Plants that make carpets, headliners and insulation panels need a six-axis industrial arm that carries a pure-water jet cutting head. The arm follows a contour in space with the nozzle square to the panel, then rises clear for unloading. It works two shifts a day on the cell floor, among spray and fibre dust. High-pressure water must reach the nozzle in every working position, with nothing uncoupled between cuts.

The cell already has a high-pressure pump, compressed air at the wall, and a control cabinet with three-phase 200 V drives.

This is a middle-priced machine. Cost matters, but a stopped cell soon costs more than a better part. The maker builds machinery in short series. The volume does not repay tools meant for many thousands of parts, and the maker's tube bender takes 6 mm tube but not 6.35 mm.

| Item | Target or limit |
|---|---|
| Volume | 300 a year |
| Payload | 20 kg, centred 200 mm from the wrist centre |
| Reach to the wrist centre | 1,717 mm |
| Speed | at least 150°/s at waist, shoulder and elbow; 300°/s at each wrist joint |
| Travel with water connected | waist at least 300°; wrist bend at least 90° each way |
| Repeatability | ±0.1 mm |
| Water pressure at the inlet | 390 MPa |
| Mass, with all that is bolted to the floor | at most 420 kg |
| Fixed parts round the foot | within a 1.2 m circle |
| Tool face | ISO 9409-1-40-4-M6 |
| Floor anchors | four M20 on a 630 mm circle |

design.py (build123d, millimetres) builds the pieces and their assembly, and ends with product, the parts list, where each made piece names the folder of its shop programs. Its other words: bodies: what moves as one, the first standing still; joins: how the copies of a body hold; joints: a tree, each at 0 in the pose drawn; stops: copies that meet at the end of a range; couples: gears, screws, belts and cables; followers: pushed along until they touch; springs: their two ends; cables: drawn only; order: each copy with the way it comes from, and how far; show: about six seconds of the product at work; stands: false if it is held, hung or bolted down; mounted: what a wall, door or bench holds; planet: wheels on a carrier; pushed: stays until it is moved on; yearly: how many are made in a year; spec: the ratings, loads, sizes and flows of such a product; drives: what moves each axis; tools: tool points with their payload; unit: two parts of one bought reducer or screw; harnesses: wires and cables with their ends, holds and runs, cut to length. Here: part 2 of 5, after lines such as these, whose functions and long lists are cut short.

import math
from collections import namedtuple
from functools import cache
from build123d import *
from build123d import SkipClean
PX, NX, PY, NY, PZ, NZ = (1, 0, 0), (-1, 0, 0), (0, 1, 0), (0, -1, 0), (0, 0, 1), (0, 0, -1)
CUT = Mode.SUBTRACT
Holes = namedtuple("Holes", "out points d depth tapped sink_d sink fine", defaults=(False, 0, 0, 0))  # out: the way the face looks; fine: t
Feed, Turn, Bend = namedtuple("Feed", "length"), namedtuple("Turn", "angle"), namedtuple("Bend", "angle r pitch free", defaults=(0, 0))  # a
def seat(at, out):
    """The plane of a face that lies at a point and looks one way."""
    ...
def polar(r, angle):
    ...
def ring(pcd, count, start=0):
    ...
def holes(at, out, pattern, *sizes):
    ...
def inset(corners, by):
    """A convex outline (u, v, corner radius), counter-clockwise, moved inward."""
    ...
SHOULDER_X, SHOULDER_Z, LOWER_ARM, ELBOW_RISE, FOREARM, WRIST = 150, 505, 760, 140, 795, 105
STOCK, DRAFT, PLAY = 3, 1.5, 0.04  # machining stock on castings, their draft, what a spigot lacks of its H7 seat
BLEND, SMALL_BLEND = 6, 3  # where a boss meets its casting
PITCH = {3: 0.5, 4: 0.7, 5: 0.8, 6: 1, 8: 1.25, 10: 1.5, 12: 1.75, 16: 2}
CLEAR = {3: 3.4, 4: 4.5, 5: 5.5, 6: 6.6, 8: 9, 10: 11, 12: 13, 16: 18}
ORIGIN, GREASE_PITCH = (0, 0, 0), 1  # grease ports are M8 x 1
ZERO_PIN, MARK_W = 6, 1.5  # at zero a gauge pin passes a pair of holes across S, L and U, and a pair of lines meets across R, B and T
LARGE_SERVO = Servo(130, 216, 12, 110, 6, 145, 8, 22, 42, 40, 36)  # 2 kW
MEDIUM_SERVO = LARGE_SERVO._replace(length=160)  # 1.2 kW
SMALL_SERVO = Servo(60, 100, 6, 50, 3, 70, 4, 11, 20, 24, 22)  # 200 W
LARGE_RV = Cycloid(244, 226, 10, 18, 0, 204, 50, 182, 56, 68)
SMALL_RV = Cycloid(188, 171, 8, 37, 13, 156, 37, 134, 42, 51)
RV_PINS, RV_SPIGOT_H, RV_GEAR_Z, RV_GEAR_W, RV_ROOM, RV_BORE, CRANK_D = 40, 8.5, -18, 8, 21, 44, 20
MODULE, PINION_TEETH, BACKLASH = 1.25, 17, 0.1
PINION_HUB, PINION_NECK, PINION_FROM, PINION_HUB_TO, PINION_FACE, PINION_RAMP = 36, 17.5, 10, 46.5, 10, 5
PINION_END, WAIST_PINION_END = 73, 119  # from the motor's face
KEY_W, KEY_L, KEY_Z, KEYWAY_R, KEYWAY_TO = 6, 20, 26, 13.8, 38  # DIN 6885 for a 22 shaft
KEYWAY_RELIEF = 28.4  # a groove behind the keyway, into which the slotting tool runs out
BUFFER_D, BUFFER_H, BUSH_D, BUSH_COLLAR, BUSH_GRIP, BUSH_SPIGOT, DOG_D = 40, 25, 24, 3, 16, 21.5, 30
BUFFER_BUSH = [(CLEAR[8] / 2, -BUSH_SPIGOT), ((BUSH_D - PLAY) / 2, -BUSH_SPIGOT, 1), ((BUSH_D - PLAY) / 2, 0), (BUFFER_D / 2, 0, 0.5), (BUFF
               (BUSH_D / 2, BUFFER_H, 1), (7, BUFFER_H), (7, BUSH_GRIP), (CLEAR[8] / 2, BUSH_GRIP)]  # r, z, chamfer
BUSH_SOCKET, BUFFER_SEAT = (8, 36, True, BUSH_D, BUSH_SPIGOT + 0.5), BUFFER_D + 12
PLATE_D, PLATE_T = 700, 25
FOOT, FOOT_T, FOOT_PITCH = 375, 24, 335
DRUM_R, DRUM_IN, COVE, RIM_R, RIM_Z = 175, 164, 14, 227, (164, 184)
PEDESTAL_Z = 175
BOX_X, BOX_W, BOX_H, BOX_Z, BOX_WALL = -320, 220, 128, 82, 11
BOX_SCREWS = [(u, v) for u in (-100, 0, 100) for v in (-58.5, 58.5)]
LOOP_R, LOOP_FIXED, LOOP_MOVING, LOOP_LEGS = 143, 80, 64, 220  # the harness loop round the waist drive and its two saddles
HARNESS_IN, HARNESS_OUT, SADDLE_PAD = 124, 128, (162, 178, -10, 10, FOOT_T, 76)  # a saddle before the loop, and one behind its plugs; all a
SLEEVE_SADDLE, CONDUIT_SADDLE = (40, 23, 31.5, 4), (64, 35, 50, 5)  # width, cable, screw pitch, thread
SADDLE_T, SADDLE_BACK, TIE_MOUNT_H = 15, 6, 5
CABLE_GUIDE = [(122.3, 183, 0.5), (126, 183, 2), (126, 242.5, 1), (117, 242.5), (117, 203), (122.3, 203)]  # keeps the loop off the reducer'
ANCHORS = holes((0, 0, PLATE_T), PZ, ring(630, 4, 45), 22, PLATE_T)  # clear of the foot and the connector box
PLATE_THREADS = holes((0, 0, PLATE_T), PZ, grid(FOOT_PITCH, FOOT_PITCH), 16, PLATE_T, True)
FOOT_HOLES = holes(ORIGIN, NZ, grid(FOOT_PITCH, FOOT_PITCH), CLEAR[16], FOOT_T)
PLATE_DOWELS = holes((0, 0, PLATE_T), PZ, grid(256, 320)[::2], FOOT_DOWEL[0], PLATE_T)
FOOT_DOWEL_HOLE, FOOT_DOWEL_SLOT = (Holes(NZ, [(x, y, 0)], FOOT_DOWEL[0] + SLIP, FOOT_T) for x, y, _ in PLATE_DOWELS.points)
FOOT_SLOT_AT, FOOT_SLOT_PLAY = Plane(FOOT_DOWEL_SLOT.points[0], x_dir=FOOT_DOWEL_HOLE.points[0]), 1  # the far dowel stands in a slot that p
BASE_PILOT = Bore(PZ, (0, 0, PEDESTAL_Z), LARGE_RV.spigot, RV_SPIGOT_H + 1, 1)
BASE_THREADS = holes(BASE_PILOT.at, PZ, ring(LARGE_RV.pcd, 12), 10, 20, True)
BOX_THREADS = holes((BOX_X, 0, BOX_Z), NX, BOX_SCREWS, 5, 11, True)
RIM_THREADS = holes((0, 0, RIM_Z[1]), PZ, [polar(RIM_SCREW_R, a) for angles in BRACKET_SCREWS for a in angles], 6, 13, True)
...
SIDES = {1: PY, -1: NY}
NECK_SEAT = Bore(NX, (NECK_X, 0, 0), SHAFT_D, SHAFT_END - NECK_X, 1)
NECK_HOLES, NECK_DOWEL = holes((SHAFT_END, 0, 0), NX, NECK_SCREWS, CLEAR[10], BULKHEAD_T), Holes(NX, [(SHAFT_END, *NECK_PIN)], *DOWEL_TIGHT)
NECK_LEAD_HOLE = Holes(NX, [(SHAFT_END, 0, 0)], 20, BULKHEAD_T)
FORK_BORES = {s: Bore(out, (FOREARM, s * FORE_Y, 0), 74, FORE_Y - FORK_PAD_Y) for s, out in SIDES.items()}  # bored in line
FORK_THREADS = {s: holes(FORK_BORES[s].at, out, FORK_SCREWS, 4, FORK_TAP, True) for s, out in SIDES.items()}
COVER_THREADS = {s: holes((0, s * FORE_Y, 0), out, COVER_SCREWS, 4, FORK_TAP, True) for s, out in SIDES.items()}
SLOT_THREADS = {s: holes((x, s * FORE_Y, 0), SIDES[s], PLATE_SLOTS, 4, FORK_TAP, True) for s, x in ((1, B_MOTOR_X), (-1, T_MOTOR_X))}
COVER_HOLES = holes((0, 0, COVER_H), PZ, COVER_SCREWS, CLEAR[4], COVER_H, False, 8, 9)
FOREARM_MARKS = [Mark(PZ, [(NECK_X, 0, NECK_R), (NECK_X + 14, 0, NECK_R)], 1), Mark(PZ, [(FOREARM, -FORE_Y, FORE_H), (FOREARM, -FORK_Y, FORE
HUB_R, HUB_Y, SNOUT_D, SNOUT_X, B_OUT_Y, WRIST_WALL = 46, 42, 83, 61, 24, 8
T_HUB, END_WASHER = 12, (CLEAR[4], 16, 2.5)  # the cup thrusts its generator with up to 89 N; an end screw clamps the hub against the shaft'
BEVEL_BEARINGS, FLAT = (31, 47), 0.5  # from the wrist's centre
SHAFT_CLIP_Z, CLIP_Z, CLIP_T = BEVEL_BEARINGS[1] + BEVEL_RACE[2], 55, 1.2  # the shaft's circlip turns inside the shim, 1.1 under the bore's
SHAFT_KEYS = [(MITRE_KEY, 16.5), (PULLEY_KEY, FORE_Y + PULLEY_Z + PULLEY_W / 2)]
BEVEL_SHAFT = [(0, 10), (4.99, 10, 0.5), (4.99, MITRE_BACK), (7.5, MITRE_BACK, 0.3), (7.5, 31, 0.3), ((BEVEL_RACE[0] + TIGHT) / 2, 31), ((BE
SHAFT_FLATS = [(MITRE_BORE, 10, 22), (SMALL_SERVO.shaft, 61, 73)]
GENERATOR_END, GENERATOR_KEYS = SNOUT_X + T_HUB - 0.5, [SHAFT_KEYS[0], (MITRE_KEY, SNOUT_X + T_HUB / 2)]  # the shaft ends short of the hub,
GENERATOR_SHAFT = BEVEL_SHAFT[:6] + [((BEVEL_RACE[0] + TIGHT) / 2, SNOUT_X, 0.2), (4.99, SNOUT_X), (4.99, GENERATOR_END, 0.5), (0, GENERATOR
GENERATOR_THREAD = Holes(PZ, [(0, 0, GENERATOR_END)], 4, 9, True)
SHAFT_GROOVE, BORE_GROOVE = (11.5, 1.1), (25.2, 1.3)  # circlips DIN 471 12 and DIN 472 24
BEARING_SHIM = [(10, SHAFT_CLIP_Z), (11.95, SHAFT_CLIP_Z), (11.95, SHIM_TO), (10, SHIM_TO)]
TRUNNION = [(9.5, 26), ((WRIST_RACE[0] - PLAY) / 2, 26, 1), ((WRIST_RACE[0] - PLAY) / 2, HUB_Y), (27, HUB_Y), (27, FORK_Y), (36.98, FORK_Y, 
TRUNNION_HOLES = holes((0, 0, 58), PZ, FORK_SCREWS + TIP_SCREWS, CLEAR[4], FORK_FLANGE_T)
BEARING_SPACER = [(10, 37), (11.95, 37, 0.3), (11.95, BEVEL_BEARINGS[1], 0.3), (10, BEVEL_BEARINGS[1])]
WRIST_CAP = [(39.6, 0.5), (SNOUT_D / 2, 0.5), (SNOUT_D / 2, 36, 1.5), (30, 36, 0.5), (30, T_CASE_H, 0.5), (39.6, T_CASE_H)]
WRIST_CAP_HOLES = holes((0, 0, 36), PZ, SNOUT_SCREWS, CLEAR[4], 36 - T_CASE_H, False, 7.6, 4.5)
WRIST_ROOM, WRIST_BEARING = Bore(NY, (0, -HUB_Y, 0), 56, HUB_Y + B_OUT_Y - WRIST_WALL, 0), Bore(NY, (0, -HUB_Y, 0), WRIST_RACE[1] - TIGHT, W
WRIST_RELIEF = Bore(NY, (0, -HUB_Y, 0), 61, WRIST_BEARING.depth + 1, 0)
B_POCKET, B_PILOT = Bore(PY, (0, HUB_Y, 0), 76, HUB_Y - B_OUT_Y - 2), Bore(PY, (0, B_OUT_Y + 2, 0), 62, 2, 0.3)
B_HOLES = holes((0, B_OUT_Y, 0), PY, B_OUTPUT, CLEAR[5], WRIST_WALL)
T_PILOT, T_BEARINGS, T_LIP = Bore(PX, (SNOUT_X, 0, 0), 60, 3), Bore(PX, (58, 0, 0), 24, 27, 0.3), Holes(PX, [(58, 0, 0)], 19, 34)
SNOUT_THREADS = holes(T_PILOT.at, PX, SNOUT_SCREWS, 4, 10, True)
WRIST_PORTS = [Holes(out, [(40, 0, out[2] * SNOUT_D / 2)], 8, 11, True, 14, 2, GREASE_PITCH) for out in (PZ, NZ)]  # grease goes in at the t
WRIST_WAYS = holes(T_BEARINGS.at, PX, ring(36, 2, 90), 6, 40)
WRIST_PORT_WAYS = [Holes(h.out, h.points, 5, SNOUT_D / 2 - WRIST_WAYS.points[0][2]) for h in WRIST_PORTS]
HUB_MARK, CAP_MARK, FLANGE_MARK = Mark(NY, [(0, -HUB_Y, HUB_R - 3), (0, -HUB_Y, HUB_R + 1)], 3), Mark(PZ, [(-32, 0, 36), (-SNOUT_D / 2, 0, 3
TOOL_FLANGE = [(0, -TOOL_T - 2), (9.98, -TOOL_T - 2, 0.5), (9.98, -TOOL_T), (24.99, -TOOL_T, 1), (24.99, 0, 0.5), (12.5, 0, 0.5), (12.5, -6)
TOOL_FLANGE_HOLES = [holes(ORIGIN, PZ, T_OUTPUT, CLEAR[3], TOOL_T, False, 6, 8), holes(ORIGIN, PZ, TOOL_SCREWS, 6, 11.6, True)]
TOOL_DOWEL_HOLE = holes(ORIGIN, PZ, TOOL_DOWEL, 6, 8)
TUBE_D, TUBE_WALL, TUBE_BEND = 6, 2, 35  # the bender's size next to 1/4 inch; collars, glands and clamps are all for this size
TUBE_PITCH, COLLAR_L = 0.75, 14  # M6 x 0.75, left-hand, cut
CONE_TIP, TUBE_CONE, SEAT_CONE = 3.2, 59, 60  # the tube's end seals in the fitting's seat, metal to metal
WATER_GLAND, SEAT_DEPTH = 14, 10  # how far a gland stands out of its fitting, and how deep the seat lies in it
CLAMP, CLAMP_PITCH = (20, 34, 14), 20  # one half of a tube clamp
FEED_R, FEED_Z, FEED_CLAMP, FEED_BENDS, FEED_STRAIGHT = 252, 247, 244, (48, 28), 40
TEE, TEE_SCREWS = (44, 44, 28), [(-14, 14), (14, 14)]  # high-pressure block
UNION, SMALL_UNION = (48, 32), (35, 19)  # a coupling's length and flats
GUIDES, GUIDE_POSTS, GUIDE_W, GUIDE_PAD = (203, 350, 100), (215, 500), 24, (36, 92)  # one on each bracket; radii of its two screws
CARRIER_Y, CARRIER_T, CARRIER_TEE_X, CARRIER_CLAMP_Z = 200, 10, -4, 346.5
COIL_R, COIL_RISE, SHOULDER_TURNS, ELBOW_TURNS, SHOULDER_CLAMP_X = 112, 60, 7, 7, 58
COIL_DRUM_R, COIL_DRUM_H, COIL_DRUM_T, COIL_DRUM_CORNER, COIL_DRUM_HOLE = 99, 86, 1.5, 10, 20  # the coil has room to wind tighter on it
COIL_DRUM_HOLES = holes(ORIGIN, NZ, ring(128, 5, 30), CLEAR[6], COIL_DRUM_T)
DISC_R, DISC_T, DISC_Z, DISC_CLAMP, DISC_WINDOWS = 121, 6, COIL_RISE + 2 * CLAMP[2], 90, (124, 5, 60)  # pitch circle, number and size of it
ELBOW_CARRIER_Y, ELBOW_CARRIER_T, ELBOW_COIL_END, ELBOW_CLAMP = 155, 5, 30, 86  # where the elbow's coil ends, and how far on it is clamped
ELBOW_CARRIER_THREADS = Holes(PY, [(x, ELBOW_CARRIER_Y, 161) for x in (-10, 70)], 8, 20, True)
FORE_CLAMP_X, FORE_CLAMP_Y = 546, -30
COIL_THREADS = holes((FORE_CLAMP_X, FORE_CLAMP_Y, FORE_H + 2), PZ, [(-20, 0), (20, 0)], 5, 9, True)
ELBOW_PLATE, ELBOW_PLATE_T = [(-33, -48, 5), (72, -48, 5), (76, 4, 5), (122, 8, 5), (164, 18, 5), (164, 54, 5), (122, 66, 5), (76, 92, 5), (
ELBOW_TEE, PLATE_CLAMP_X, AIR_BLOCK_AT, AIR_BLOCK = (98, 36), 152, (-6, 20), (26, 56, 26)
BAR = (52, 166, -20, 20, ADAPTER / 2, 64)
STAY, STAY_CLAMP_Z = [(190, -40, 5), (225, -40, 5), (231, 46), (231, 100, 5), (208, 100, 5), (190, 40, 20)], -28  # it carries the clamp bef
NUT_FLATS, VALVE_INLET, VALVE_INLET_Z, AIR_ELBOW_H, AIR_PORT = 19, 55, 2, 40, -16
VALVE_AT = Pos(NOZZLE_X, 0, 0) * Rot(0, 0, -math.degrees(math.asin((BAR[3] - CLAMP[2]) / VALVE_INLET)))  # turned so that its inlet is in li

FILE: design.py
# ---- Features that many pieces share
def outline(plane, corners):
    """A sketch through corners (u, v, radius)."""
    with BuildSketch(plane) as sketch:
        with BuildLine():
            Polyline([c[:2] for c in corners], close=True)
        make_face()
        for u, v, *r in corners:
            if r and r[0]:
                fillet(sketch.vertices().sort_by_distance((u, v, 0))[0], r[0])
    return sketch.sketch


def slab(plane, corners, amount, mode=Mode.ADD):
    return extrude(outline(plane, corners), amount, dir=plane.z_dir, mode=mode)


def oblong(u0, u1, v0, v1, r=0):
    return [(u0, v0, r), (u1, v0, r), (u1, v1, r), (u0, v1, r)]


def square(w, h, r=0):
    return oblong(-w / 2, w / 2, -h / 2, h / 2, r)


def at_y(y):
    """Sketches in x and z at this y; it looks toward -y."""
    return Plane.XZ.offset(-y)


def block(x0, x1, y0, y1, z0, z1, r=0, mode=Mode.ADD):
    solid = Solid.make_box(x1 - x0, y1 - y0, z1 - z0, Plane((x0, y0, z0)))
    add(solid.fillet(r, solid.edges()) if r else solid, mode=mode)


def pin(at, out, d, length, end_d=None):
    plane = Plane(at, z_dir=Vector(out) * length)
    return Solid.make_cylinder(d / 2, abs(length), plane) if end_d is None else Solid.make_cone(d / 2, end_d / 2, abs(length), plane)


def rod(at, out, d, length, end_d=None, mode=Mode.ADD):
    add(pin(at, out, d, length, end_d), mode=mode)


def hexagon(at, out, flats, length, mode=Mode.ADD):
    slab(seat(at, out), ring(flats / math.cos(math.pi / 6), 6), length, mode)


def chamfered(profile):
    """The corners of a turned profile, with its chamfers."""
    points = []
    for a, b, c in zip(profile[-1:] + profile, profile, profile[1:] + profile[:1]):
        if len(b) == 2:
            points.append(b)
        else:
            points += [tuple(Vector(b[:2]) + (Vector(p[:2]) - Vector(b[:2])).normalized() * b[2])[:2] for p in (a, c)]
    return points


def turned(profile, mode=Mode.ADD):
    revolve(outline(Plane.XZ, chamfered(profile)), Axis.Z, mode=mode)


def bore(*seats):
    for s in seats:
        rod(s.at, s.out, s.d, -s.depth, mode=CUT)
        if s.lead:
            rod(s.at, s.out, s.d + 2 * s.lead, -s.lead, s.d, CUT)


def pitch_of(h):
    return h.fine or PITCH[h.d]


def drill(*patterns):
    """Plain, counterbored and tapped holes; a tap's drill goes three pitches deeper."""
    for h in patterns:
        steps = [(h.d, h.depth)] + ([(h.sink_d, h.sink)] if h.sink else []) + ([(h.d - pitch_of(h), h.depth + 3 * pitch_of(h))] if h.tapped else [])
        for d, depth in steps:
            add([pin(p, h.out, d, -depth) for p in h.points], mode=CUT)


def engrave(*marks):
    for m in marks:
        a, b = map(Vector, m.ends)
        with BuildSketch(Plane((a + b) / 2, x_dir=b - a, z_dir=m.out)) as line:
            SlotCenterToCenter((b - a).length, MARK_W)
        extrude(line.sketch, -m.depth, dir=m.out, mode=CUT)


def shaft_key(k, z=0):
    """A key in its seat on the shaft's -x side, with its middle at z."""
    with BuildPart(mode=Mode.PRIVATE) as key:
        with BuildSketch(seat((k.sunk - k.shaft / 2, 0, z), NX)):
            SlotOverall(k.length, k.w, rotation=90)
        extrude(amount=k.w)
    return key.part


def keyway(k, z0, z1):
    block(k.sunk - k.shaft / 2 - k.w - 0.2, 0, -k.w / 2, k.w / 2, z0, z1, mode=CUT)


def spur(plane, teeth):
    """A spur gear's section, 20 degrees, with a tooth on x."""
    pitch = MODULE * teeth / 2
    base, root, tip = pitch * math.cos(math.radians(20)), pitch - 1.25 * MODULE, pitch + MODULE
    involute = lambda r: math.tan(math.acos(base / r)) - math.acos(base / r)
    half = lambda r: math.degrees((math.pi * MODULE / 2 - BACKLASH) / (2 * pitch) + involute(pitch) - involute(max(r, base)))
    with BuildSketch(plane) as sketch:
        with BuildLine():
            for a in (360 * k / teeth for k in range(teeth)):
                for s in (-1, 1):
                    ThreePointArc([polar(r, a + s * half(r)) for r in (max(base, root), pitch, tip)])
                    if base > root:
                        Line(polar(root, a + s * half(root)), polar(base, a + s * half(base)))
                Line(polar(tip, a - half(tip)), polar(tip, a + half(tip)))
                Line(polar(root, a + half(root)), polar(root, a + 360 / teeth - half(root)))
        make_face()
    return sketch.sketch


def lathe_piece(profile, *patterns, marks=()):
    with BuildPart() as piece:
        turned(profile)
        drill(*patterns)
        engrave(*marks)
    return piece.part


# ---- Base
def make_mounting_plate():
    with BuildPart() as plate:
        rod(ORIGIN, PZ, PLATE_D, PLATE_T)
        drill(ANCHORS, PLATE_THREADS, PLATE_DOWELS)
    return plate.part


def stop_track(width):
    with BuildSketch(Plane.XY.offset(KEEPER_TRACK_Z)) as sketch:
        SlotArc(Edge.make_circle(S_STOP_R, start_angle=S_STOP - S_STOP_TRAVEL, end_angle=S_STOP + S_STOP_TRAVEL), width)
    return sketch.sketch


@cache
def base_casting():
    sump, top, cavity = SUMP_Z, PEDESTAL_Z + STOCK, LARGE_RV.spigot / 2 - STOCK
    with BuildPart() as base:
        extrude(outline(Plane.XY.offset(-STOCK), square(FOOT, FOOT, 8)), FOOT_T + STOCK, taper=DRAFT)
        revolve(outline(Plane.XZ, [(0, 10), (DRUM_R + 8, 10), (DRUM_R + 8, FOOT_T), (DRUM_R, FOOT_T, 6), (DRUM_R + 1, RIM_Z[0], 8), (RIM_R, RIM_Z[0], 4), (RIM_R - 0.5, RIM_Z[1] + STOCK), (0, RIM_Z[1] + STOCK)]), Axis.Z)
        slab(seat((-120, 0, BOX_Z), NX), square(BOX_W, BOX_H, 8), -120 - BOX_X + STOCK)
        with BuildSketch(Plane.XY.offset(BOX_Z - BOX_H / 2)) as blend:
            Circle(DRUM_R - 0.5)
            Rectangle(DRUM_R + 10, BOX_W, align=(Align.MAX, Align.CENTER))
            fillet(blend.vertices().group_by(Axis.X)[1], BOX_BLEND)
        extrude(amount=BOX_H - 8)
        rod((*polar(RIM_R - 9, 295), RIM_Z[0] + 8), NZ, 20, 20, 17)  # boss under the rim
        extrude(stop_track(KEEPER_TRACK), STOCK, both=True)
        # the harness channel round the pedestal, the grease sump, and the hollow under it
        revolve(outline(Plane.XZ, [(0, sump), (cavity, sump, 5), (cavity, top), (LARGE_RV.od / 2, top), (LARGE_RV.od / 2, FOOT_T), (DRUM_IN, FOOT_T, COVE), (DRUM_IN + 1, 200), (0, 200)]), Axis.Z, mode=CUT)
        for a in (HARNESS_IN, LOOP_FIXED):
            slab(Plane(Rot(0, 0, a) * Pos(0, 0, SADDLE_PAD[4])), oblong(*SADDLE_PAD[:4], 2), SADDLE_PAD[5] - SADDLE_PAD[4])
        turned([c[:2] for c in oblong(LOOP_R - 5 - GUTTER[0] / 2, LOOP_R - 5 + GUTTER[0] / 2, -STOCK, GUTTER[1])], CUT)
        slab(Plane((GUTTER_X, 0, -STOCK)), square(GUTTER[0], FOOT), STOCK + GUTTER[1], CUT)
        revolve(outline(Plane.XZ, [(0, -10), (106, -10), (102, sump - 14, 10), (0, sump - 14)]), Axis.Z, mode=CUT)
        slab(seat((-DRUM_R - 2, 0, BOX_Z), NX), square(BOX_W - 2 * BOX_WALL, BOX_H - 2 * BOX_WALL, 6), 200, CUT)
        slab(seat((-135, 0, BOX_Z), NX), square(150, BOX_H - 2 * BOX_WALL, 6), 50, CUT)
        block(*EARTH_BOSS, 3)
        for reach, height in ((LARGE_RV.od / 2 - 2, sump - 10), (DRUM_R, 2 * GUTTER[1])):  # the sump's rib, and its bridge over the gutter
            slab(Plane.XY.offset(-STOCK), oblong(SUMP_X - SUMP_RIB / 2, reach, -SUMP_RIB / 2, SUMP_RIB / 2, 14), STOCK + height)
        for s in (-1, 1):  # pry notches and reliefs
            slab(at_y(s * FOOT / 2 + 14), [(-24, -5), (64, -5), (52, 13, 4), (-14, 13, 4)], 28, CUT)
            slab(Plane((0, s * FOOT / 2, -STOCK)), square(FOOT_RELIEF[0], 2 * FOOT_RELIEF[1], 10), STOCK + FOOT_RELIEF[2], CUT)
    return base.part


def make_base():
    with BuildPart() as base:
        add(base_casting())
        rod(ORIGIN, NZ, 2 * FOOT, STOCK, mode=CUT)
        rod((0, 0, RIM_Z[1]), PZ, 2 * FOOT, STOCK, mode=CUT)
        rod(BASE_PILOT.at, PZ, LARGE_RV.od + 10, STOCK, mode=CUT)
        rod((BOX_X, 0, BOX_Z), NX, 2 * BOX_W, STOCK, mode=CUT)
        bore(BASE_PILOT)
        extrude(stop_track(KEEPER_TRACK + 1), STOCK, dir=NZ, mode=CUT)
        extrude(stop_track(S_STOP_SLOT), BUSH_SPIGOT, dir=PZ, mode=CUT)
        with BuildSketch(FOOT_SLOT_AT) as slot:
            SlotCenterToCenter(FOOT_SLOT_PLAY, FOOT_DOWEL_SLOT.d)
        extrude(slot.sketch, FOOT_T, dir=PZ, mode=CUT)
        drill(FOOT_HOLES, FOOT_DOWEL_HOLE, BASE_THREADS, BOX_THREADS, EARTH_THREADS, RIM_THREADS, RIM_ZERO, *WALL_HOLES, DRAINS, SUMP_WELL, SUMP_WAY, SUMP_PORT)
    return base.part


def make_connector_plate():
    with BuildPart() as plate:
        slab(Plane.XY, square(BOX_W, BOX_H, 8), PANEL_T)
        for u in PANEL_SOCKETS:
            slab(Plane((u, 0, 0)), square(*SOCKET_WINDOW, 2), PANEL_T, CUT)
        drill(holes((0, 0, PANEL_T), PZ, BOX_SCREWS, CLEAR[5], PANEL_T), *PANEL_TAPS)
    return plate.part


def make_battery_board():
    with BuildPart() as board:
        slab(Plane.XY, square(*BOARD), BOARD_T)
        drill(holes((0, 0, BOARD_T), PZ, BOARD_SCREWS, 3.2, BOARD_T))
    return board.part


def make_buffer_bush():
    return lathe_piece(BUFFER_BUSH)


def make_stop_keeper():
    return lathe_piece(STOP_KEEPER)


def make_cable_guide():
    return lathe_piece(CABLE_GUIDE)


def saddle_threads(size):
    return Holes(NZ, [(0, s * size[2] / 2, 0) for s in (-1, 1)], size[3], 12, True)


def saddle_holes(size):
    height = size[1] + SADDLE_BACK
    return Holes(PZ, [(x, y, height) for x, y, _ in saddle_threads(size).points], CLEAR[size[3]], height)


def saddle(size, screws, corner):
    """A bridge that two screws draw on to the wall, with the cable under it along x."""
    width, cable = size[:2]
    with BuildPart() as bridge:
        slab(Plane.YZ.offset(-SADDLE_T / 2), [(-width / 2, 0), (width / 2, 0), (width / 2, cable + SADDLE_BACK, corner), (-width / 2, cable + SADDLE_BACK, corner)], SADDLE_T)
        with BuildSketch(Plane.YZ):
            SlotOverall(2 * cable, cable, rotation=90)
        extrude(amount=SADDLE_T, both=True, mode=CUT)
        drill(screws(size))
    return bridge.part


def make_harness_saddle():
    return saddle(SLEEVE_SADDLE, saddle_threads, 10)


def make_conduit_saddle():
    return saddle(CONDUIT_SADDLE, saddle_threads, 10)


def make_shelf_saddle():
    return saddle(CONDUIT_SADDLE, saddle_holes, 2)


# ---- Turret
def make_waist_flange():
    return lathe_piece(WAIST_FLANGE, *WAIST_FLANGE_HOLES, *WAIST_FLANGE_DOWELS)


def deck_arc(start, angle):
    return Edge.make_circle(LOOP_R - 1, start_angle=start, end_angle=start + angle)


def make_deck_seal():
    with BuildPart() as seal:
        with BuildSketch():
            SlotArc(deck_arc(*DECK_SLOT), DECK_SLOT_W + 2 * DECK_SEAL_LAP)
            SlotArc(deck_arc(*DECK_SEAL_EYE), SLEEVE_SADDLE[1], mode=CUT)
        extrude(amount=DECK_SEAL_T, dir=PZ)
    return seal.part


def breast(wall):
    """The drum leaning forward into the shoulder barrel; with a wall, the room inside it."""
    with BuildPart() as body:
        for centre in BREAST:
            with BuildSketch(Plane(centre)):
                Circle(DRUM_R - 0.5 - wall)
        loft()
        rod((SHOULDER_X, CHEEK_Y[0], SHOULDER_Z), PY, 2 * CHEEK_R, 300, mode=CUT if wall else Mode.ADD)
        side = [(y + wall if y == CHEEK_Y[0] else y - 1.4 * wall * (z < 600), z, *r) for y, z, *r in BREAST_SIDE]
        slab(Plane.YZ.offset(WELL_X + wall), side, 250, Mode.INTERSECT)
    return body.part


@cache
def turret_casting():
    under, ring_z, axis = DECK_Z - DECK_T, TURRET_PILOT.at[2] - STOCK, lambda y: (SHOULDER_X, y, SHOULDER_Z)
    with BuildPart() as turret:
        revolve(outline(Plane.XZ, [(0, SKIRT_Z - STOCK), (DRUM_R + 1, SKIRT_Z - STOCK), (DRUM_R, DECK_Z, 8), (0, DECK_Z)]), Axis.Z)
        add(breast(0))
        fillet(turret.edges(Select.NEW), BLEND)
        slab(at_y(CHEEK_Y[1]), CHEEK, CHEEK_Y[1] - CHEEK_Y[0])
        rod(axis(CHEEK_Y[0]), PY, 2 * CHEEK_R, CHEEK_Y[1] - CHEEK_Y[0])
        rod(axis(CHEEK_Y[1] + 5), PY, 2 * (CHEEK_R - TURRET_WALL), 250, mode=CUT)  # the motor's recess
        slab(seat(axis(CHEEK_Y[1]), PY), square(MOTOR_PAD, MOTOR_PAD, 16), L_MOTOR_Y + STOCK - CHEEK_Y[1])
        fillet(turret.edges(Select.NEW), BLEND)
        rod(axis(CHEEK_Y[0]), NY, LARGE_RV.od + 4, CHEEK_Y[0] - L_SEAT_Y + STOCK)
        block(*LUG[:3], LUG[3] + STOCK, *LUG[4:], 2)
        for x, z in L_STOPS:  # lugs of the shoulder's buffers, and the ribs behind them
            rod((x, CHEEK_Y[1] - 2, z), NY, BUFFER_D + 10, CHEEK_Y[1] - 2 - L_STOP_Y + STOCK, BUFFER_D + 7)
        slab(at_y(CHEEK_Y[0] + 5), [(-42, 396, 4), (42, 298), (86, 298), (6, 420, 4)], 26)
        block(96, 196, -121, -60, 346, 368, 4)
        for pad in LIFTING_PADS:
            block(*pad, 4)
        x, y, z = CHEEK_ZERO.points[0]
        slab(at_y(y), [(x - 22, z - 36), (x + 22, z - 36), (x + 9, z + 10, 8), (x - 9, z + 10, 8)], -CHEEK_ZERO.depth)
        u, v = polar(1, 55)  # boss on the shoulder barrel
        rod((SHOULDER_X + (CHEEK_R - 3) * u, CHEEK_Y[1] - 10, SHOULDER_Z + (CHEEK_R - 3) * v), (u, 0, v), 16, 9, 13)
        block(-30, 88, -181, -140, 226, 266, 4)  # pad on the drum
        fillet(turret.edges(Select.NEW), BLEND)
        slab(Plane.YZ.offset(SKIRT_PAD[0]), oblong(*SKIRT_PAD[2:], 4), SKIRT_PAD[1] - SKIRT_PAD[0])
        slab(Plane(Rot(0, 0, S_STOP + 180) * Pos(0, 0, S_DOG[4])), oblong(*S_DOG[:4], 3), S_DOG[5] - S_DOG[4])
        fillet(turret.edges(Select.NEW), SMALL_BLEND)
        slab(Plane(DECK_CLAMP), square(30, CONDUIT_SADDLE[0] + 8, 6), -DECK_T)  # shelf of the conduit saddle
        fillet(turret.edges(Select.NEW), BLEND)
        slab(seat(HATCH_AT, PY).offset(STOCK), square(*HATCH), -35)
        slab(seat(HATCH_AT, PY).offset(STOCK), square(*HAND_HOLE), -35, CUT)
        revolve(outline(Plane.XZ, [(0, 180), (DRUM_IN + 1, 180), (DRUM_IN, under), (FLANGE_R, under), (FLANGE_R, ring_z), (0, ring_z)]), Axis.Z, mode=CUT)
        add(breast(TURRET_WALL) - pin((0, 0, 200), PZ, 2 * FLANGE_R + 2, DECK_Z - 200), mode=CUT)
        slab(Plane(DRAIN_AT * Pos(0, 0, -10)), oblong(FLANGE_R - DRUM_R - 4, -8, -11, 11), 16)
        with BuildSketch(Plane.XY.offset(ring_z)):  # the waist motor's well and the harness slot
            Circle(WELL_R)
            with Locations((WELL_X, CHEEK_Y[1])):
                Rectangle(200, 200, align=(Align.MAX, Align.MIN), mode=Mode.INTERSECT)
            SlotArc(deck_arc(*DECK_SLOT), DECK_SLOT_W)
        extrude(amount=DECK_Z + BLEND + 1 - ring_z, mode=CUT)
        rod(axis(L_SEAT_Y + RV_ROOM), NY, LARGE_RV.spigot - 2 * STOCK, RV_ROOM + STOCK, mode=CUT)
        rod(axis(L_SEAT_Y), PY, LARGE_SERVO.pilot - 2 * STOCK, 120, mode=CUT)
    return turret.part


def make_turret():
    with BuildPart() as turret:
        add(turret_casting())
        rod((0, 0, SKIRT_Z), NZ, 3 * DRUM_R, STOCK, mode=CUT)
        turned([c[:2] for c in oblong(SKIRT_SEAT_R, SKIRT_SEAT_R + SKIRT_SEAT_W, SKIRT_Z, SKIRT_SEAT_Z)], CUT)
        rod(TURRET_PILOT.at, NZ, 2 * FLANGE_R + 10, STOCK, mode=CUT)
        rod(L_PILOT.at, NY, LARGE_RV.od + 6, STOCK, mode=CUT)
        rod(L_MOTOR_PILOT.at, PY, 1.5 * MOTOR_PAD, STOCK, mode=CUT)
        block(LUG[0] - 1, LUG[1] + 1, LUG[3], LUG[3] + STOCK, LUG[4] - 1, LUG[5] + 1, mode=CUT)
        slab(seat(HATCH_AT, PY), square(*HATCH[:2]), STOCK, CUT)
        for p in L_STOP_THREADS.points:
            rod(p, NY, BUFFER_SEAT, STOCK, mode=CUT)
        bore(TURRET_PILOT, L_PILOT, L_MOTOR_PILOT)
        drill(TURRET_THREADS, L_THREADS, L_MOTOR_THREADS, L_STOP_THREADS, LUG_THREADS, LOOP_CLAMP_HOLES, SHELF_THREADS, HATCH_THREADS, *LIFTING_THREADS, WELL_DRAIN, TURRET_DOWEL, SKIRT_ZERO, CHEEK_ZERO)
    return turret.part


def make_hatch():
    with BuildPart() as hatch:
        slab(Plane.XY, square(*HATCH), HATCH_T)
        drill(holes((0, 0, HATCH_T), PZ, HATCH_SCREWS, CLEAR[5], HATCH_T))
    return hatch.part


def pinion_profile(end):
    tip, shank = MODULE * (PINION_TEETH / 2 + 1), PINION_NECK / 2
    return [(LARGE_SERVO.shaft / 2, PINION_FROM, 0.5), (PINION_HUB / 2, PINION_FROM, 0.5), (PINION_HUB / 2, PINION_HUB_TO, 2), (shank, PINION_HUB_TO), (shank, end - PINION_FACE - PINION_RAMP), (tip, end - PINION_FACE),
            (tip, end, 0.5), (CLEAR[6] / 2, end), (CLEAR[6] / 2, LARGE_SERVO.shaft_l), (LARGE_SERVO.shaft / 2, LARGE_SERVO.shaft_l)]


def pinion(end):
    start = Plane.XY.offset(end - PINION_FACE - PINION_RAMP)
    with BuildPart() as gear:
        turned(pinion_profile(end))
        add(pin(start.origin, PZ, PINION_HUB, 20) - extrude(spur(start, PINION_TEETH), 20, dir=PZ, mode=Mode.PRIVATE), mode=CUT)
        block(0, KEYWAY_R, -KEY_W / 2, KEY_W / 2, PINION_FROM, KEYWAY_TO, mode=CUT)
        rod((0, 0, KEYWAY_TO), PZ, KEYWAY_RELIEF, LARGE_SERVO.shaft_l - KEYWAY_TO, mode=CUT)
    return gear.part


def make_input_pinion():
    return pinion(PINION_END)


def make_waist_pinion():
    return pinion(WAIST_PINION_END)


# ---- Lower arm
def arm_outline(y, less):
    """The arm seen along its joints' axes, smaller all round by less."""
    edge = [polar(LOW_HUB_R - less, 24)] + [(x - less, z) for x, z, _ in ARM_EDGE[1:]]
    with BuildSketch(at_y(y)) as sketch:
        with BuildLine():
            for s in (-1, 1):
                Polyline([(s * x, z) for x, z in edge])
            ThreePointArc(edge[0], (0, less - LOW_HUB_R), (-edge[0][0], edge[0][1]))
            ThreePointArc(edge[-1], (0, LOWER_ARM + TOP_HUB_R - less), (-edge[-1][0], edge[-1][1]))
        make_face()
        for x, z, r in ARM_EDGE[1:-1]:
            fillet([v for v in sketch.vertices() if abs(v.Y - z) < 0.01], r)
    return sketch.sketch

@cache
def lower_arm_casting():
    outer, inner = ARM_Y[0] + ARM_WALL, ARM_Y[1] - ARM_WALL
    with BuildPart() as room:  # a channel at each end, a tube between them
        extrude(arm_outline(-120, ARM_WALL), 170, dir=NY)
        slab(Plane.YZ.offset(-150), [(LOW_FLOOR_Y, 12), (LOW_FLOOR_Y, 112, 20), (inner, 150, 20), (inner, 480, 100), (TOP_FLOOR_Y, 560, 100), (TOP_FLOOR_Y, 870), (-290, 870), (-290, ARM_TUBE[1]), (outer, ARM_TUBE[1]),
                                     (outer, ARM_TUBE[0]), (-290, ARM_TUBE[0]), (-290, 12)], 300, Mode.INTERSECT)
        rod((0, TOP_INNER_Y, LOWER_ARM), NY, 2 * TOP_HUB_R - 4, TOP_INNER_Y - TOP_RIM_Y - 6, mode=CUT)
        rod((0, TOP_FLOOR_Y, LOWER_ARM), NY, 146, 30, 158)
    with BuildPart() as chamfer_ring:
        rod((0, LOW_FLOOR_Y, 0), PY, 2 * LOW_HUB_R + 4, HUB_CHAMFER[1])
        rod((0, LOW_FLOOR_Y, 0), PY, 2 * (LOW_HUB_R - HUB_CHAMFER[0]), HUB_CHAMFER[1], 2 * LOW_HUB_R + 2, CUT)
        slab(Plane.YZ.offset(-150), [ARM_SIDE[-2], ARM_SIDE[-1], (LOW_FLOOR_Y + 100, ARM_SIDE[-1][1])], 300, Mode.INTERSECT)
    with BuildPart() as arm:
        loft([arm_outline(-130, -1.5), arm_outline(-270, 1.5)])
        slab(Plane.YZ.offset(-150), ARM_SIDE, 300, Mode.INTERSECT)
        rim = [e for e in arm.edges() if sum(abs(f.normal_at().Y) < 0.1 for f in arm.faces() if any(e.is_same(g) for g in f.edges())) == 1]
        fillet([e for e in rim if e.center().Y > -165 or e.center().Z > 14], 4)
        add(room.part, mode=CUT)
        add(chamfer_ring.part, mode=CUT)
        rod(HUB_BOSS_THREAD.points[0], HUB_BOSS_THREAD.out, 18, -8, 21)
        for z in (ARM_TUBE[0] - 32, ARM_TUBE[1] + 18):  # the mouths are scooped for the conduit
            rod((0, outer + 2, z), NY, 88, 20, mode=CUT)
        rod((0, ARM_Y[1] - 2, 0), PY, 2 * LOW_HUB_R - 10, LOW_PILOT.at[1] + STOCK - ARM_Y[1] + 2)
        rod((0, TOP_INNER_Y - 2, LOWER_ARM), PY, 2 * TOP_HUB_R - 10, TOP_PILOT.at[1] + STOCK - TOP_INNER_Y + 2)
        for pad in ARM_PADS:
            block(*pad, 4)
        for z in ARM_BOSSES:
            rod((2 - ARM_W, ARM_Y[0] + 14, z), NX, 16, 9, 13)
        for root, zero in zip((ARM_Y[1] - 2, TOP_INNER_Y - 2), DOG_ZEROS):  # dogs that meet the buffers
            x, y, z = zero.points[0]
            rod((x, root, z), PY, DOG_D, y - root, DOG_D - 3)
            fillet(arm.edges(Select.NEW), BLEND)
    return arm.part


def make_lower_arm():
    with BuildPart() as arm:
        add(lower_arm_casting())
        rod(LOW_PILOT.at, PY, 2 * LOW_HUB_R, STOCK, mode=CUT)
        rod(TOP_PILOT.at, PY, 2 * TOP_HUB_R, STOCK, mode=CUT)
        bore(LOW_PILOT, TOP_PILOT)
        drill(LOW_HOLES, TOP_HOLES, LOW_GREASE, TOP_GREASE, ARM_CLAMP_HOLES, *ARM_DOWELS, *DOG_ZEROS, HUB_BOSS_THREAD)
    return arm.part


# ---- Elbow housing
def elbow_body(wall, mode):
    rear, front = inset(ELBOW_SECTION, wall), inset(ELBOW_FRONT, wall)
    slab(Plane.YZ.offset(ELBOW_REAR - STOCK), rear, ELBOW_STATIONS[0] - ELBOW_REAR + STOCK, mode)
    loft([outline(Plane.YZ.offset(ELBOW_STATIONS[0]), rear), outline(Plane.YZ.offset(ELBOW_STATIONS[1] - wall), front)], mode=mode)


@cache
def elbow_casting():
    rear, pad, axis = ELBOW_REAR - STOCK, ELBOW_SIDE - U_SEAT_Y + STOCK, lambda x: (x, 0, ELBOW_RISE)
    with BuildPart() as room:
        elbow_body(ELBOW_WALL, Mode.ADD)
        rod(axis(100), PX, 2 * (NOSE_R - ELBOW_WALL), 105)
        rod(axis(200), PX, NOSE_SEAT.d - 2 * STOCK, 40)
        slab(at_y(U_MOTOR_Y - 4 - ELBOW_WALL), [(84, 40, 8), (96, -32, 8), (128, -18, 12), (200, 82, 8), (188, 120, 5), (84, 120, 5)], U_MOTOR_Y - 4 - ELBOW_SIDE - 2 * ELBOW_WALL - 1)
        block(-STOCK, R_PILOT.depth, -100, R_MOTOR_Y - 32, 60, 220, mode=CUT)  # the roll reducer's bulkhead
        rod(axis(-10), PX, R_PILOT.d - 2 * STOCK, 40)
        rod((-10, -71, 143), PX, 22, 40)  # way of the wrist leads
        rod((0, ELBOW_SIDE, 0), PY, 2 * BARREL_R, BARREL_Y - ELBOW_SIDE, mode=CUT)
        for y, z in CAP_SCREWS:
            rod((rear, y, z), PX, 15, 40, mode=CUT)
        for _, y, z in BRIDGE_THREADS.points:
            slab(Plane.YZ.offset(rear), oblong(y - 6, y + 6, z - (6 if z > ELBOW_RISE else 20), z + (20 if z > ELBOW_RISE else 6), 5), 40, CUT)
        for s in (-1, 1):  # ledges of the roll motor's plate
            slab(seat((rear, R_MOTOR_Y, ELBOW_RISE + s * 57), PX), square(40, 50, 5), 15, CUT)
        for x, z in INLET_SCREWS:
            rod((x, ELBOW_SIDE, z), PY, 18, 21, 16, CUT)
        rod(U_STOP_THREADS.points[0], PY, BUFFER_D + 4, U_STOP_THREADS.sink + 6, BUFFER_D, CUT)
        rod(U_STOP_THREADS.points[0], PY, 22, U_STOP_THREADS.depth + 10, 19, CUT)
    with BuildPart() as housing:
        elbow_body(0, Mode.ADD)
        rod(axis(90), PX, 2 * NOSE_R + 6, ELBOW_NOSE + STOCK - 90, 2 * NOSE_R)
        slab(at_y(U_MOTOR_Y - 4), CHAMBER, U_MOTOR_Y - 4 - ELBOW_SIDE)
        slab(at_y(-42), oblong(ELBOW_REAR + 4, 60, 50, 120), -42 - ELBOW_SIDE)
        rod((0, BARREL_Y, 0), NY, 2 * BARREL_R, BARREL_Y - U_SEAT_Y + STOCK)
        fillet(housing.edges(Select.NEW), SMALL_BLEND)
        slab(seat((0, BARREL_Y, 0), PY), square(MOTOR_PAD - 6, MOTOR_PAD - 6, 12), U_MOTOR_Y + STOCK - BARREL_Y)
        fillet(housing.edges(Select.NEW), SMALL_BLEND)
        slab(at_y(ELBOW_SIDE + 3), INLET, pad + 3)
        for x, z in U_STOPS:
            rod((x, U_SEAT_Y - STOCK, z), PY, BUFFER_D + 4, U_STOP_THREADS.depth + 10 + STOCK, BUFFER_D)
        slab(at_y(ELBOW_SIDE + 19), [(50, -70), (U_STOPS[1][0] - 6, U_STOPS[1][1] - 12), (U_STOPS[1][0] + 12, U_STOPS[1][1] - 4), (112, -32)], 19)
        slab(Plane(at_y(U_SEAT_Y + BARREL_ZERO.depth).location * Rot(0, 0, U_DOG)), [(BARREL_R - 8, -18), (U_STOP_R + 10, -9, 8), (U_STOP_R + 10, 9, 8), (BARREL_R - 8, 18)], BARREL_ZERO.depth + STOCK)
        slab(Plane(Pos(ELBOW_NOSE - 17, 0, ELBOW_RISE) * Rot(24, 0, 0) * Pos(0, 0, NOSE_R - 3)), square(28, 14, 3), 8)  # rib on the nose
        for x, y, z in ELBOW_CARRIER_THREADS.points:
            rod((x, y + STOCK, z), NY, 20, y + STOCK - ELBOW_SECTION[3][0] + 2, 22)
            fillet(housing.edges(Select.NEW), 2)
        for x, y, _ in TOP_THREADS.points:
            rod((x, y, ELBOW_TOP - 2), PZ, 22, TOP_PAD_Z + STOCK - ELBOW_TOP + 2, 20)
            fillet(housing.edges(Select.NEW), 2)
        add(room.part, mode=CUT)
        slab(at_y(ELBOW_SIDE + 12), inset(INLET, 19), 20, CUT)
        rod((0, U_SEAT_Y + RV_ROOM, 0), NY, SMALL_RV.spigot - 2 * STOCK, RV_ROOM + STOCK, mode=CUT)
        rod((0, U_SEAT_Y, 0), PY, MEDIUM_SERVO.pilot - 2 * STOCK, 100, mode=CUT)
    return housing.part


def make_elbow_housing():
    with BuildPart() as housing:
        add(elbow_casting())
        rod(U_PILOT.at, NY, 600, STOCK, mode=CUT)
        slab(seat(U_MOTOR_PILOT.at, PY), square(MOTOR_PAD, MOTOR_PAD), STOCK, CUT)
        slab(Plane.YZ.offset(ELBOW_REAR), inset(ELBOW_SECTION, -1), -STOCK, CUT)
        rod(R_PILOT.at, NX, R_SEAT_D, STOCK, mode=CUT)
        rod(NOSE_SEAT.at, PX, 3 * NOSE_R, STOCK, mode=CUT)
        rod((0, 0, TOP_PAD_Z), PZ, 300, STOCK, mode=CUT)
        rod((0, ELBOW_CARRIER_Y, ELBOW_RISE), PY, 300, STOCK, mode=CUT)
        bore(U_PILOT, U_MOTOR_PILOT, R_PILOT, NOSE_SEAT)
        drill(U_THREADS, U_TOOLING, U_MOTOR_THREADS, U_STOP_THREADS, INLET_THREADS, U_LEAD_HOLE, R_THREADS, NOSE_THREADS, CAP_THREADS, R_PLATE_THREADS, BRIDGE_THREADS, TOP_THREADS, ELBOW_CARRIER_THREADS, BARREL_ZERO)
    return housing.part


def flutes(plane, screws, angles, width=11):
    """Room for screw heads, open toward the outside; wider, the bosses behind them."""
    with BuildSketch(plane) as sketch:
        with Locations([Pos(*p) * Rot(0, 0, a) * Pos(10, 0) for p, a in zip(screws, angles)]):
            SlotCenterToCenter(20, width)
    return sketch.sketch


def cap_body(wall):
    with BuildPart() as body:
        extrude(outline(Plane.YZ.offset(ELBOW_REAR + STOCK), [(y, z, 20 - wall) for y, z, _ in inset(ELBOW_SECTION, wall - CAP_LIP)]), -110, taper=DRAFT)
        slab(Plane.XY, [(x + wall, *rest) for x, *rest in CAP_CROWN], 250, Mode.INTERSECT)
        fillet([e for e in body.edges() if e.bounding_box().max.X < ELBOW_REAR - 30 and not (e.geom_type == GeomType.LINE and abs(e.center().Y - 20) < 95 and e.bounding_box().size.Y < 0.01)], 12 - wall)
        slab(Plane.XY, [(-160, CAP_STEP[1] - wall - 8), (CAP_STEP[0] + wall, CAP_STEP[1] - wall, 3 + wall), (CAP_STEP[0] + wall, 160), (-160, 160)], 250, CUT)
    return body.part


def cap_room():
    with BuildPart() as room:
        add(cap_body(CAP_WALL))
        extrude(flutes(Plane.YZ.offset(ELBOW_REAR + STOCK), CAP_SCREWS, CAP_FLUTES, 19), -110, taper=-DRAFT, mode=CUT)
    return room.part


@cache
def elbow_cover_casting():
    with BuildPart() as cover:
        add(cap_body(0))
        add(cap_room(), mode=CUT)
        extrude(flutes(Plane.YZ.offset(ELBOW_REAR - CAP_EAR), CAP_SCREWS, CAP_FLUTES), -100, taper=-DRAFT, mode=CUT)
    return cover.part


def make_elbow_cover():
    with BuildPart() as cover:
        add(elbow_cover_casting())
        rod((ELBOW_REAR, 0, ELBOW_RISE), PX, 400, STOCK, mode=CUT)
        drill(CAP_HOLES)
    return cover.part


def inlet_room():
    return loft([outline(at_y(U_SEAT_Y + STOCK), inset(INLET, 19)), outline(at_y(U_SEAT_Y - INLET_H + INLET_WALL), inset(INLET_TOP, 8))], mode=Mode.PRIVATE)


@cache
def inlet_cover_casting():
    with BuildPart() as cover:
        loft([outline(at_y(U_SEAT_Y + STOCK), INLET), outline(at_y(U_SEAT_Y - INLET_FLANGE), inset(INLET, 0.4)), outline(at_y(U_SEAT_Y - INLET_H), INLET_TOP)], ruled=True)
        rod((INLET_BOSS[0], U_SEAT_Y - INLET_FLANGE, INLET_BOSS[1]), NY, 28, INLET_H - INLET_FLANGE - 2, 25)
        rod((INLET_BOSS[0], U_SEAT_Y - INLET_H, INLET_BOSS[1]), PY, 17, 5, 14, CUT)
        add(inlet_room(), mode=CUT)
        extrude(flutes(at_y(U_SEAT_Y - INLET_FLANGE - 1), INLET_SCREWS, (270, 350, 40, 110, 180)), INLET_H, taper=-3 * DRAFT, mode=CUT)
    return cover.part


def make_inlet_cover():
    with BuildPart() as cover:
        add(inlet_cover_casting())
        rod(U_PILOT.at, PY, 600, STOCK, mode=CUT)
        bore(GLAND_HOLE)
        drill(INLET_HOLES)
    return cover.part


def make_roll_shaft():
    with BuildPart() as shaft:
        turned(ROLL_SHAFT)
        rod((0, 0, BEAD_Z), PZ, *BEAD_GROOVE, mode=CUT)
        drill(ROLL_SHAFT_HOLES, ROLL_SHAFT_WAYS, ROLL_SHAFT_THREADS, ROLL_SHAFT_DOWEL)
    return shaft.part


def make_guide_tube():
    return lathe_piece(GUIDE_TUBE)


def make_nose_retainer():
    return lathe_piece(NOSE_RETAINER, RETAINER_HOLES, marks=[RETAINER_MARK])


def make_lead_bridge():
    with BuildPart() as bridge:
        with BuildSketch():
            Circle(17)
            for post in BRIDGE_POSTS:
                SlotCenterPoint((post[0] / 2, post[1] / 2), post, BRIDGE_W)
        extrude(amount=BRIDGE_T)
        drill(holes((0, 0, BRIDGE_T), PZ, BRIDGE_POSTS, CLEAR[4], BRIDGE_T), Holes(PZ, [(0, 0, BRIDGE_T)], 20, BRIDGE_T))
    return bridge.part


# ---- Forearm and wrist
def forearm_outline(plane, less):
    with BuildSketch(plane) as sketch:
        with Locations(((FORE_FROM + FOREARM + FORE_H) / 2, 0)):
            SlotOverall(FOREARM + FORE_H - FORE_FROM - 2 * less, 2 * (FORE_H - less))
    return sketch.sketch


@cache
def forearm_casting():
    with BuildPart() as room:
        slab(at_y(FORK_Y), [(BAY[0], FORE_WALL - FORE_H, 36), (BAY[1], FORE_WALL - FORE_H, 6), (BAY[1], FORE_H - FORE_WALL, 6), (BAY[0], FORE_H - FORE_WALL, 36)], 2 * FORK_Y)
        for x, z in COVER_SCREWS[:4]:
            for s in (-1, 1):
                rod((x, s * FORE_Y, z), SIDES[-s], 14, 17, mode=CUT)
        slab(at_y(70), oblong(*BAY_MOUTH[:2], -BAY_MOUTH[2], BAY_MOUTH[2], 6), 140)
        rod((SHAFT_END + BULKHEAD_T, 0, 0), PX, 2 * (NECK_R - 8), 130)
    with BuildPart() as arm:
        extrude(forearm_outline(Plane.XZ, 0), FORE_Y + STOCK, both=True)
        rod((NECK_X - STOCK, 0, 0), PX, 2 * NECK_R, 180)
        fillet(arm.edges(Select.NEW), BLEND)
        rod((352, 0, 0), PX, 2 * NECK_R, 60, 2 * FORE_Y - 2)
        fillet(arm.edges(Select.NEW), SMALL_BLEND)
        for s in (-1, 1):  # ribs along the neck
            slab(Plane.XY.offset(-9), [(NECK_X + 4, s * 44), (NECK_X + 8, s * 51), (FORE_FROM + 6, s * 52), (FORE_FROM + 6, s * 44)], 18)
        extrude(outline(Plane.XY.offset(FORE_H - 3), oblong(FORE_CLAMP_X - 28, FORE_CLAMP_X + 28, FORE_CLAMP_Y - 12, FORE_CLAMP_Y + 12, 5)), 5 + STOCK, taper=10)
        fillet(arm.edges(Select.NEW), 2)
        add(room.part, mode=CUT)
        slab(Plane.XY.offset(-70), oblong(FORK_X, 900, -FORK_Y, FORK_Y, 8), 140, CUT)
        for s, out in SIDES.items():
            rod((FOREARM, s * (FORK_PAD_Y - STOCK), 0), out, FORK_PAD, 2 * STOCK)
        rod((BAY[1], 0, 0), PX, FORK_WINDOW - 2 * STOCK, 20, mode=CUT)
        rod((SHAFT_END - STOCK, 0, 0), NX, SHAFT_D - 2 * STOCK, 50, mode=CUT)
        rod((FOREARM, -70, 0), PY, FORK_BORES[1].d - 2 * STOCK, 140, mode=CUT)
    return arm.part


def make_forearm():
    with BuildPart() as arm:
        add(forearm_casting())
        rod(NECK_SEAT.at, NX, 3 * NECK_R, STOCK, mode=CUT)
        rod((FORE_CLAMP_X, 0, FORE_H + 2), PZ, 100, STOCK, mode=CUT)
        for s, out in SIDES.items():
            rod((600, s * FORE_Y, 0), out, 600, STOCK, mode=CUT)
            bore(FORK_BORES[s])
            drill(FORK_THREADS[s], COVER_THREADS[s], SLOT_THREADS[s])
        rod((FOREARM, -FORK_PAD_Y, 0), PY, FORK_FACED, 2 * FORK_PAD_Y, mode=CUT)
        rod((BAY[1], 0, 0), PX, FORK_WINDOW, 20, mode=CUT)
        bore(NECK_SEAT)
        drill(NECK_HOLES, NECK_DOWEL, NECK_LEAD_HOLE, COIL_THREADS)
        engrave(*FOREARM_MARKS)
    return arm.part


def cover_body(wall):
    with BuildPart() as body:
        extrude(forearm_outline(Plane.XY.offset(-STOCK), 1 + wall), COVER_H + STOCK - wall, taper=DRAFT)
        fillet(body.faces().sort_by(Axis.Z)[-1].edges(), COVER_EDGE - wall)
    return body.part


def cover_room():
    with BuildPart() as room:
        add(cover_body(COVER_WALL))
        extrude(flutes(Plane.XY.offset(-STOCK), COVER_SCREWS, COVER_FLUTES, 14), COVER_H + STOCK, taper=-DRAFT, mode=CUT)
    return room.part


@cache
def side_cover_casting():
    with BuildPart() as cover:
        add(cover_body(0))
        add(cover_room(), mode=CUT)
    return cover.part


def make_side_cover():
    with BuildPart() as cover:
        add(side_cover_casting())
        rod((600, 0, 0), NZ, 600, STOCK, mode=CUT)
        bore(COVER_RELIEF)
        drill(COVER_HOLES)
    return cover.part


def make_cover_gasket():
    with BuildPart() as gasket:
        extrude(forearm_outline(Plane.XY, 1.5), GASKET_T)
        extrude(forearm_outline(Plane.XY, 6), GASKET_T, mode=CUT)
        for x, z in RIM_SCREWS:
            rod((x, z, 0), PZ, 14, GASKET_T)
        drill(holes((0, 0, GASKET_T), PZ, RIM_SCREWS, CLEAR[4], GASKET_T))
    return gasket.part


def make_motor_plate():
    with BuildPart() as plate:
        slab(Plane.XY, MOTOR_PLATE, MOTOR_PLATE_T)
        with BuildSketch():
            Circle(SMALL_SERVO.pilot / 2 + 0.2)
            with Locations(PLATE_SLOTS):  # the belt is tensioned in these
                SlotCenterToCenter(5, CLEAR[4])
        extrude(amount=MOTOR_PLATE_T, mode=CUT)
        drill(MOTOR_PLATE_THREADS)
    return plate.part


@cache
def wrist_casting():
    with BuildPart() as body:
        for out in SIDES.values():
            rod(ORIGIN, out, 2 * HUB_R + 2, HUB_Y + STOCK, 2 * HUB_R)
        rod(ORIGIN, PX, SNOUT_D, SNOUT_X + STOCK)
        rod((0, B_OUT_Y - WRIST_WALL - STOCK, 0), NY, WRIST_ROOM.d - 2 * STOCK, 80, mode=CUT)
        rod((0, B_PILOT.at[1] + STOCK, 0), PY, B_POCKET.d - 10, B_POCKET.depth, B_POCKET.d - 2 * STOCK, CUT)
    return body.part


def make_wrist_body():
    with BuildPart() as body:
        add(wrist_casting())
        for face in (WRIST_ROOM, B_POCKET, T_PILOT):
            rod(face.at, face.out, 3 * HUB_R, 2 * STOCK, mode=CUT)
        bore(WRIST_ROOM, WRIST_RELIEF, WRIST_BEARING, B_POCKET, B_PILOT, T_PILOT, T_BEARINGS)
        rod((CLIP_Z, 0, 0), PX, *BORE_GROOVE, mode=CUT)
        drill(B_HOLES, T_LIP, SNOUT_THREADS, WRIST_WAYS, *WRIST_PORTS, *WRIST_PORT_WAYS)
        engrave(HUB_MARK)
    return body.part


def make_trunnion():
    with BuildPart() as trunnion:
        turned(TRUNNION)
        rod((0, 0, CLIP_Z), PZ, *BORE_GROOVE, mode=CUT)
        drill(TRUNNION_HOLES)
    return trunnion.part


def flat(d, z0, z1):
    """The flat that a set screw bears on."""
    block(d / 2 - FLAT, d, -d, d, z0, z1, mode=CUT)


def mitre_shaft(profile, flats, keys, *patterns):
    with BuildPart() as shaft:
        turned(profile)
        turned([c[:2] for c in oblong(SHAFT_GROOVE[0] / 2, 8, SHAFT_CLIP_Z, SHAFT_CLIP_Z + SHAFT_GROOVE[1])], CUT)
        for size in flats:
            flat(*size)
        for key in keys:
            add(shaft_key(*key), mode=CUT)
        drill(*patterns)
    return shaft.part


def make_bevel_shaft():
    return mitre_shaft(BEVEL_SHAFT, SHAFT_FLATS, SHAFT_KEYS)


def make_generator_shaft():
    return mitre_shaft(GENERATOR_SHAFT, SHAFT_FLATS[:1], GENERATOR_KEYS, GENERATOR_THREAD)


def make_end_washer():
    return sleeve(*END_WASHER)


def make_bearing_spacer():
    return lathe_piece(BEARING_SPACER)


def make_bearing_shim():
    return lathe_piece(BEARING_SHIM)


def make_wrist_cap():
    return lathe_piece(WRIST_CAP, WRIST_CAP_HOLES, marks=[CAP_MARK])


def make_tool_flange():
    return lathe_piece(TOOL_FLANGE, *TOOL_FLANGE_HOLES, TOOL_DOWEL_HOLE, marks=[FLANGE_MARK])


# ---- Water line and cutting head
def feed_path():
    """The frames at the feed tube's two ends, its inlet first; between them: straight, bend, straight through the clamp, bend, straight."""
    frames = [Rot(0, 0, FEED_CLAMP + 90) * Pos(-FEED_STRAIGHT / 2, 0, FEED_Z), Rot(0, 0, FEED_CLAMP + 90) * Pos(FEED_STRAIGHT / 2, 0, FEED_Z)]
    return frames[0] * Rot(0, 0, -FEED_BENDS[0]) * Pos(-FEED_STRAIGHT, -FEED_R), frames[1] * Rot(0, 0, FEED_BENDS[1]) * Pos(FEED_STRAIGHT, -FEED_R)


def tube_end(moves):
    """Where the bender's moves end: x along the tube, y toward the bend."""
    frame = Location()
    for move in moves:
        if isinstance(move, Bend):
            frame = frame * Pos(0, move.r, move.pitch * move.angle / 360) * Rot(0, 0, move.angle % 360) * Pos(0, -move.r)
        else:
            frame = frame * (Pos(move.length, 0) if isinstance(move, Feed) else Rot(move.angle, 0, 0))
    return frame


def coil_arcs(frame, bend):
    """A coil's centre line as tangent arcs, two to a quarter turn; the pitch sets in and dies out over 3 degrees."""
    count, stations, arcs = math.ceil(bend.angle / 90), [], []
    for a in [0, *[3 + (bend.angle - 6) * k / count for k in range(count + 1)], bend.angle]:
        place = frame * tube_end([bend._replace(angle=a)])
        stations.append((place.position, Vector(way(place, (2 * math.pi * bend.r, 0, bend.pitch * (0 < a < bend.angle)))).normalized()))
    for (p, s), (q, t) in zip(stations, stations[1:]):
        chord, along = (q - p).length, (q - p).dot(s + t)
        middle = (p + q + (s - t) * chord ** 2 / (along + math.hypot(along, chord * (s - t).length))) / 2
        arcs += [Edge.make_tangent_arc(p, s, middle), Edge.make_tangent_arc(q, -t, middle).reversed()]
    return arcs


def cone_flank(angle):
    return [(CONE_TIP / 2, 0), (TUBE_D / 2, (TUBE_D - CONE_TIP) / 2 / math.tan(math.radians(angle / 2)))]


def coned(at, out, cone, length):
    """A threaded tube end with its cone, or the seat that takes it."""
    profile = [(0, 0), *cone_flank(cone), (TUBE_D / 2, length), (0, length)]
    return Plane(at, z_dir=out) * revolve(outline(Plane.XZ, profile), Axis.Z, mode=Mode.PRIVATE)

def tube(moves):
    """A length of pressure tube, threaded and coned at both ends."""
    edges, far = [], tube_end(moves)
    for k, move in enumerate(moves):
        frame = tube_end(moves[:k])
        if isinstance(move, Feed):
            edges.append(Edge.make_line(at(frame, COLLAR_L * (k == 0), 0), at(frame, move.length - COLLAR_L * (k == len(moves) - 1), 0)))
        elif isinstance(move, Bend):
            edges += coil_arcs(frame, move) if move.pitch else [Edge.make_tangent_arc(at(frame), way(frame, PX), at(frame * tube_end([move])))]
    with BuildPart() as line, SkipClean():
        with BuildSketch(Plane.YZ.offset(COLLAR_L)):
            Circle(TUBE_D / 2)
            Circle(TUBE_D / 2 - TUBE_WALL, mode=CUT)
        sweep(path=Wire(edges), clean=False)
        add([coned(tip, inward, TUBE_CONE, COLLAR_L) - pin(tip, inward, TUBE_D - 2 * TUBE_WALL, COLLAR_L) for tip, inward in ((ORIGIN, PX), (far.position, way(far, NX)))], clean=False)
    return line.part


def make_feed_tube():
    return tube(FEED_TUBE)


def make_waist_coil():
    return tube(WAIST_COIL)


def make_shoulder_coil():
    return tube(SHOULDER_COIL)


def make_elbow_coil():
    return tube(ELBOW_COIL)


def make_forearm_coil():
    return tube(FOREARM_COIL)


def make_middle_coil():
    return tube(MIDDLE_COIL)


def make_wrist_coil():
    return tube(WRIST_COIL)


def make_coil_drum():
    r, t, hole = COIL_DRUM_R, COIL_DRUM_T, COIL_DRUM_HOLE / 2
    with BuildPart() as drum:
        revolve(outline(Plane.XZ, [(hole, 0), (r, 0, COIL_DRUM_CORNER + t), (r, COIL_DRUM_H), (r - t, COIL_DRUM_H), (r - t, t, COIL_DRUM_CORNER), (hole, t)]), Axis.Z)
        drill(COIL_DRUM_HOLES)
    return drum.part


def spots(frame, pattern):
    return [tuple((frame * Pos(*p)).position) for p in pattern]


CLAMP_SCREWS = [(0, -CLAMP_PITCH / 2), (0, CLAMP_PITCH / 2)]
FEED_CLAMP_AT = Rot(0, 0, FEED_CLAMP + 90) * Pos(0, -FEED_R, FEED_Z - CLAMP[2])
INLET_TEE_AT = feed_path()[0] * Pos(-TEE[0] / 2, 0, -CLAMP[2])
COUPLING_CLAMP_AT = feed_path()[1] * Pos(UNION[0] + WATER_GLAND + CLAMP[0], 0, -CLAMP[2])
GUIDES_AT, GUIDE_SCREWS = [Rot(0, 0, a) * Pos(0, 0, FEED_Z - CLAMP[2]) for a in GUIDES], [(r, 0) for r in GUIDE_POSTS]
COIL_CLAMP_AT = seat((SHOULDER_CLAMP_X, CARRIER_Y + CARRIER_T, SHOULDER_Z - COIL_R), PY).location
CARRIER_TEE_AT = seat((CARRIER_TEE_X, CARRIER_Y + CARRIER_T, SHOULDER_Z - COIL_R), PY).location * Rot(0, 0, 90)
CARRIER_CLAMP_AT = seat((CARRIER_TEE_X, CARRIER_Y + CARRIER_T, CARRIER_CLAMP_Z), PY).location * Rot(0, 0, 90)
SHOULDER_DRUM_AT, ELBOW_DRUM_AT = seat((SHOULDER_X, CARRIER_Y + CARRIER_T, SHOULDER_Z), PY).location, seat((0, ELBOW_CARRIER_Y + ELBOW_CARRIER_T, 0), PY).location
ELBOW_CLAMP_AT = ELBOW_DRUM_AT * Rot(0, 0, -ELBOW_COIL_END) * Pos(COIL_R, -ELBOW_CLAMP) * Rot(0, 0, 90)
ELBOW_TEE_AT = Pos(*ELBOW_TEE, TOP_PAD_Z + ELBOW_PLATE_T) * Rot(0, 0, 90)
AIR_BLOCK_FRAME, AIR_SCREWS = Pos(*AIR_BLOCK_AT, TOP_PAD_Z + ELBOW_PLATE_T), [(0, 2), (0, 20)]
PLATE_CLAMP_AT = Pos(PLATE_CLAMP_X, ELBOW_TEE[1], TOP_PAD_Z + ELBOW_PLATE_T)
STAY_CLAMP_AT = seat(((VALVE_AT * Pos(-VALVE_INLET, 0)).position.X, BAR[3], STAY_CLAMP_Z), NY).location * Rot(0, 0, 90)
DISC_CLAMP_AT = Pos(COIL_R, DISC_CLAMP, DISC_T) * Rot(0, 0, 90)
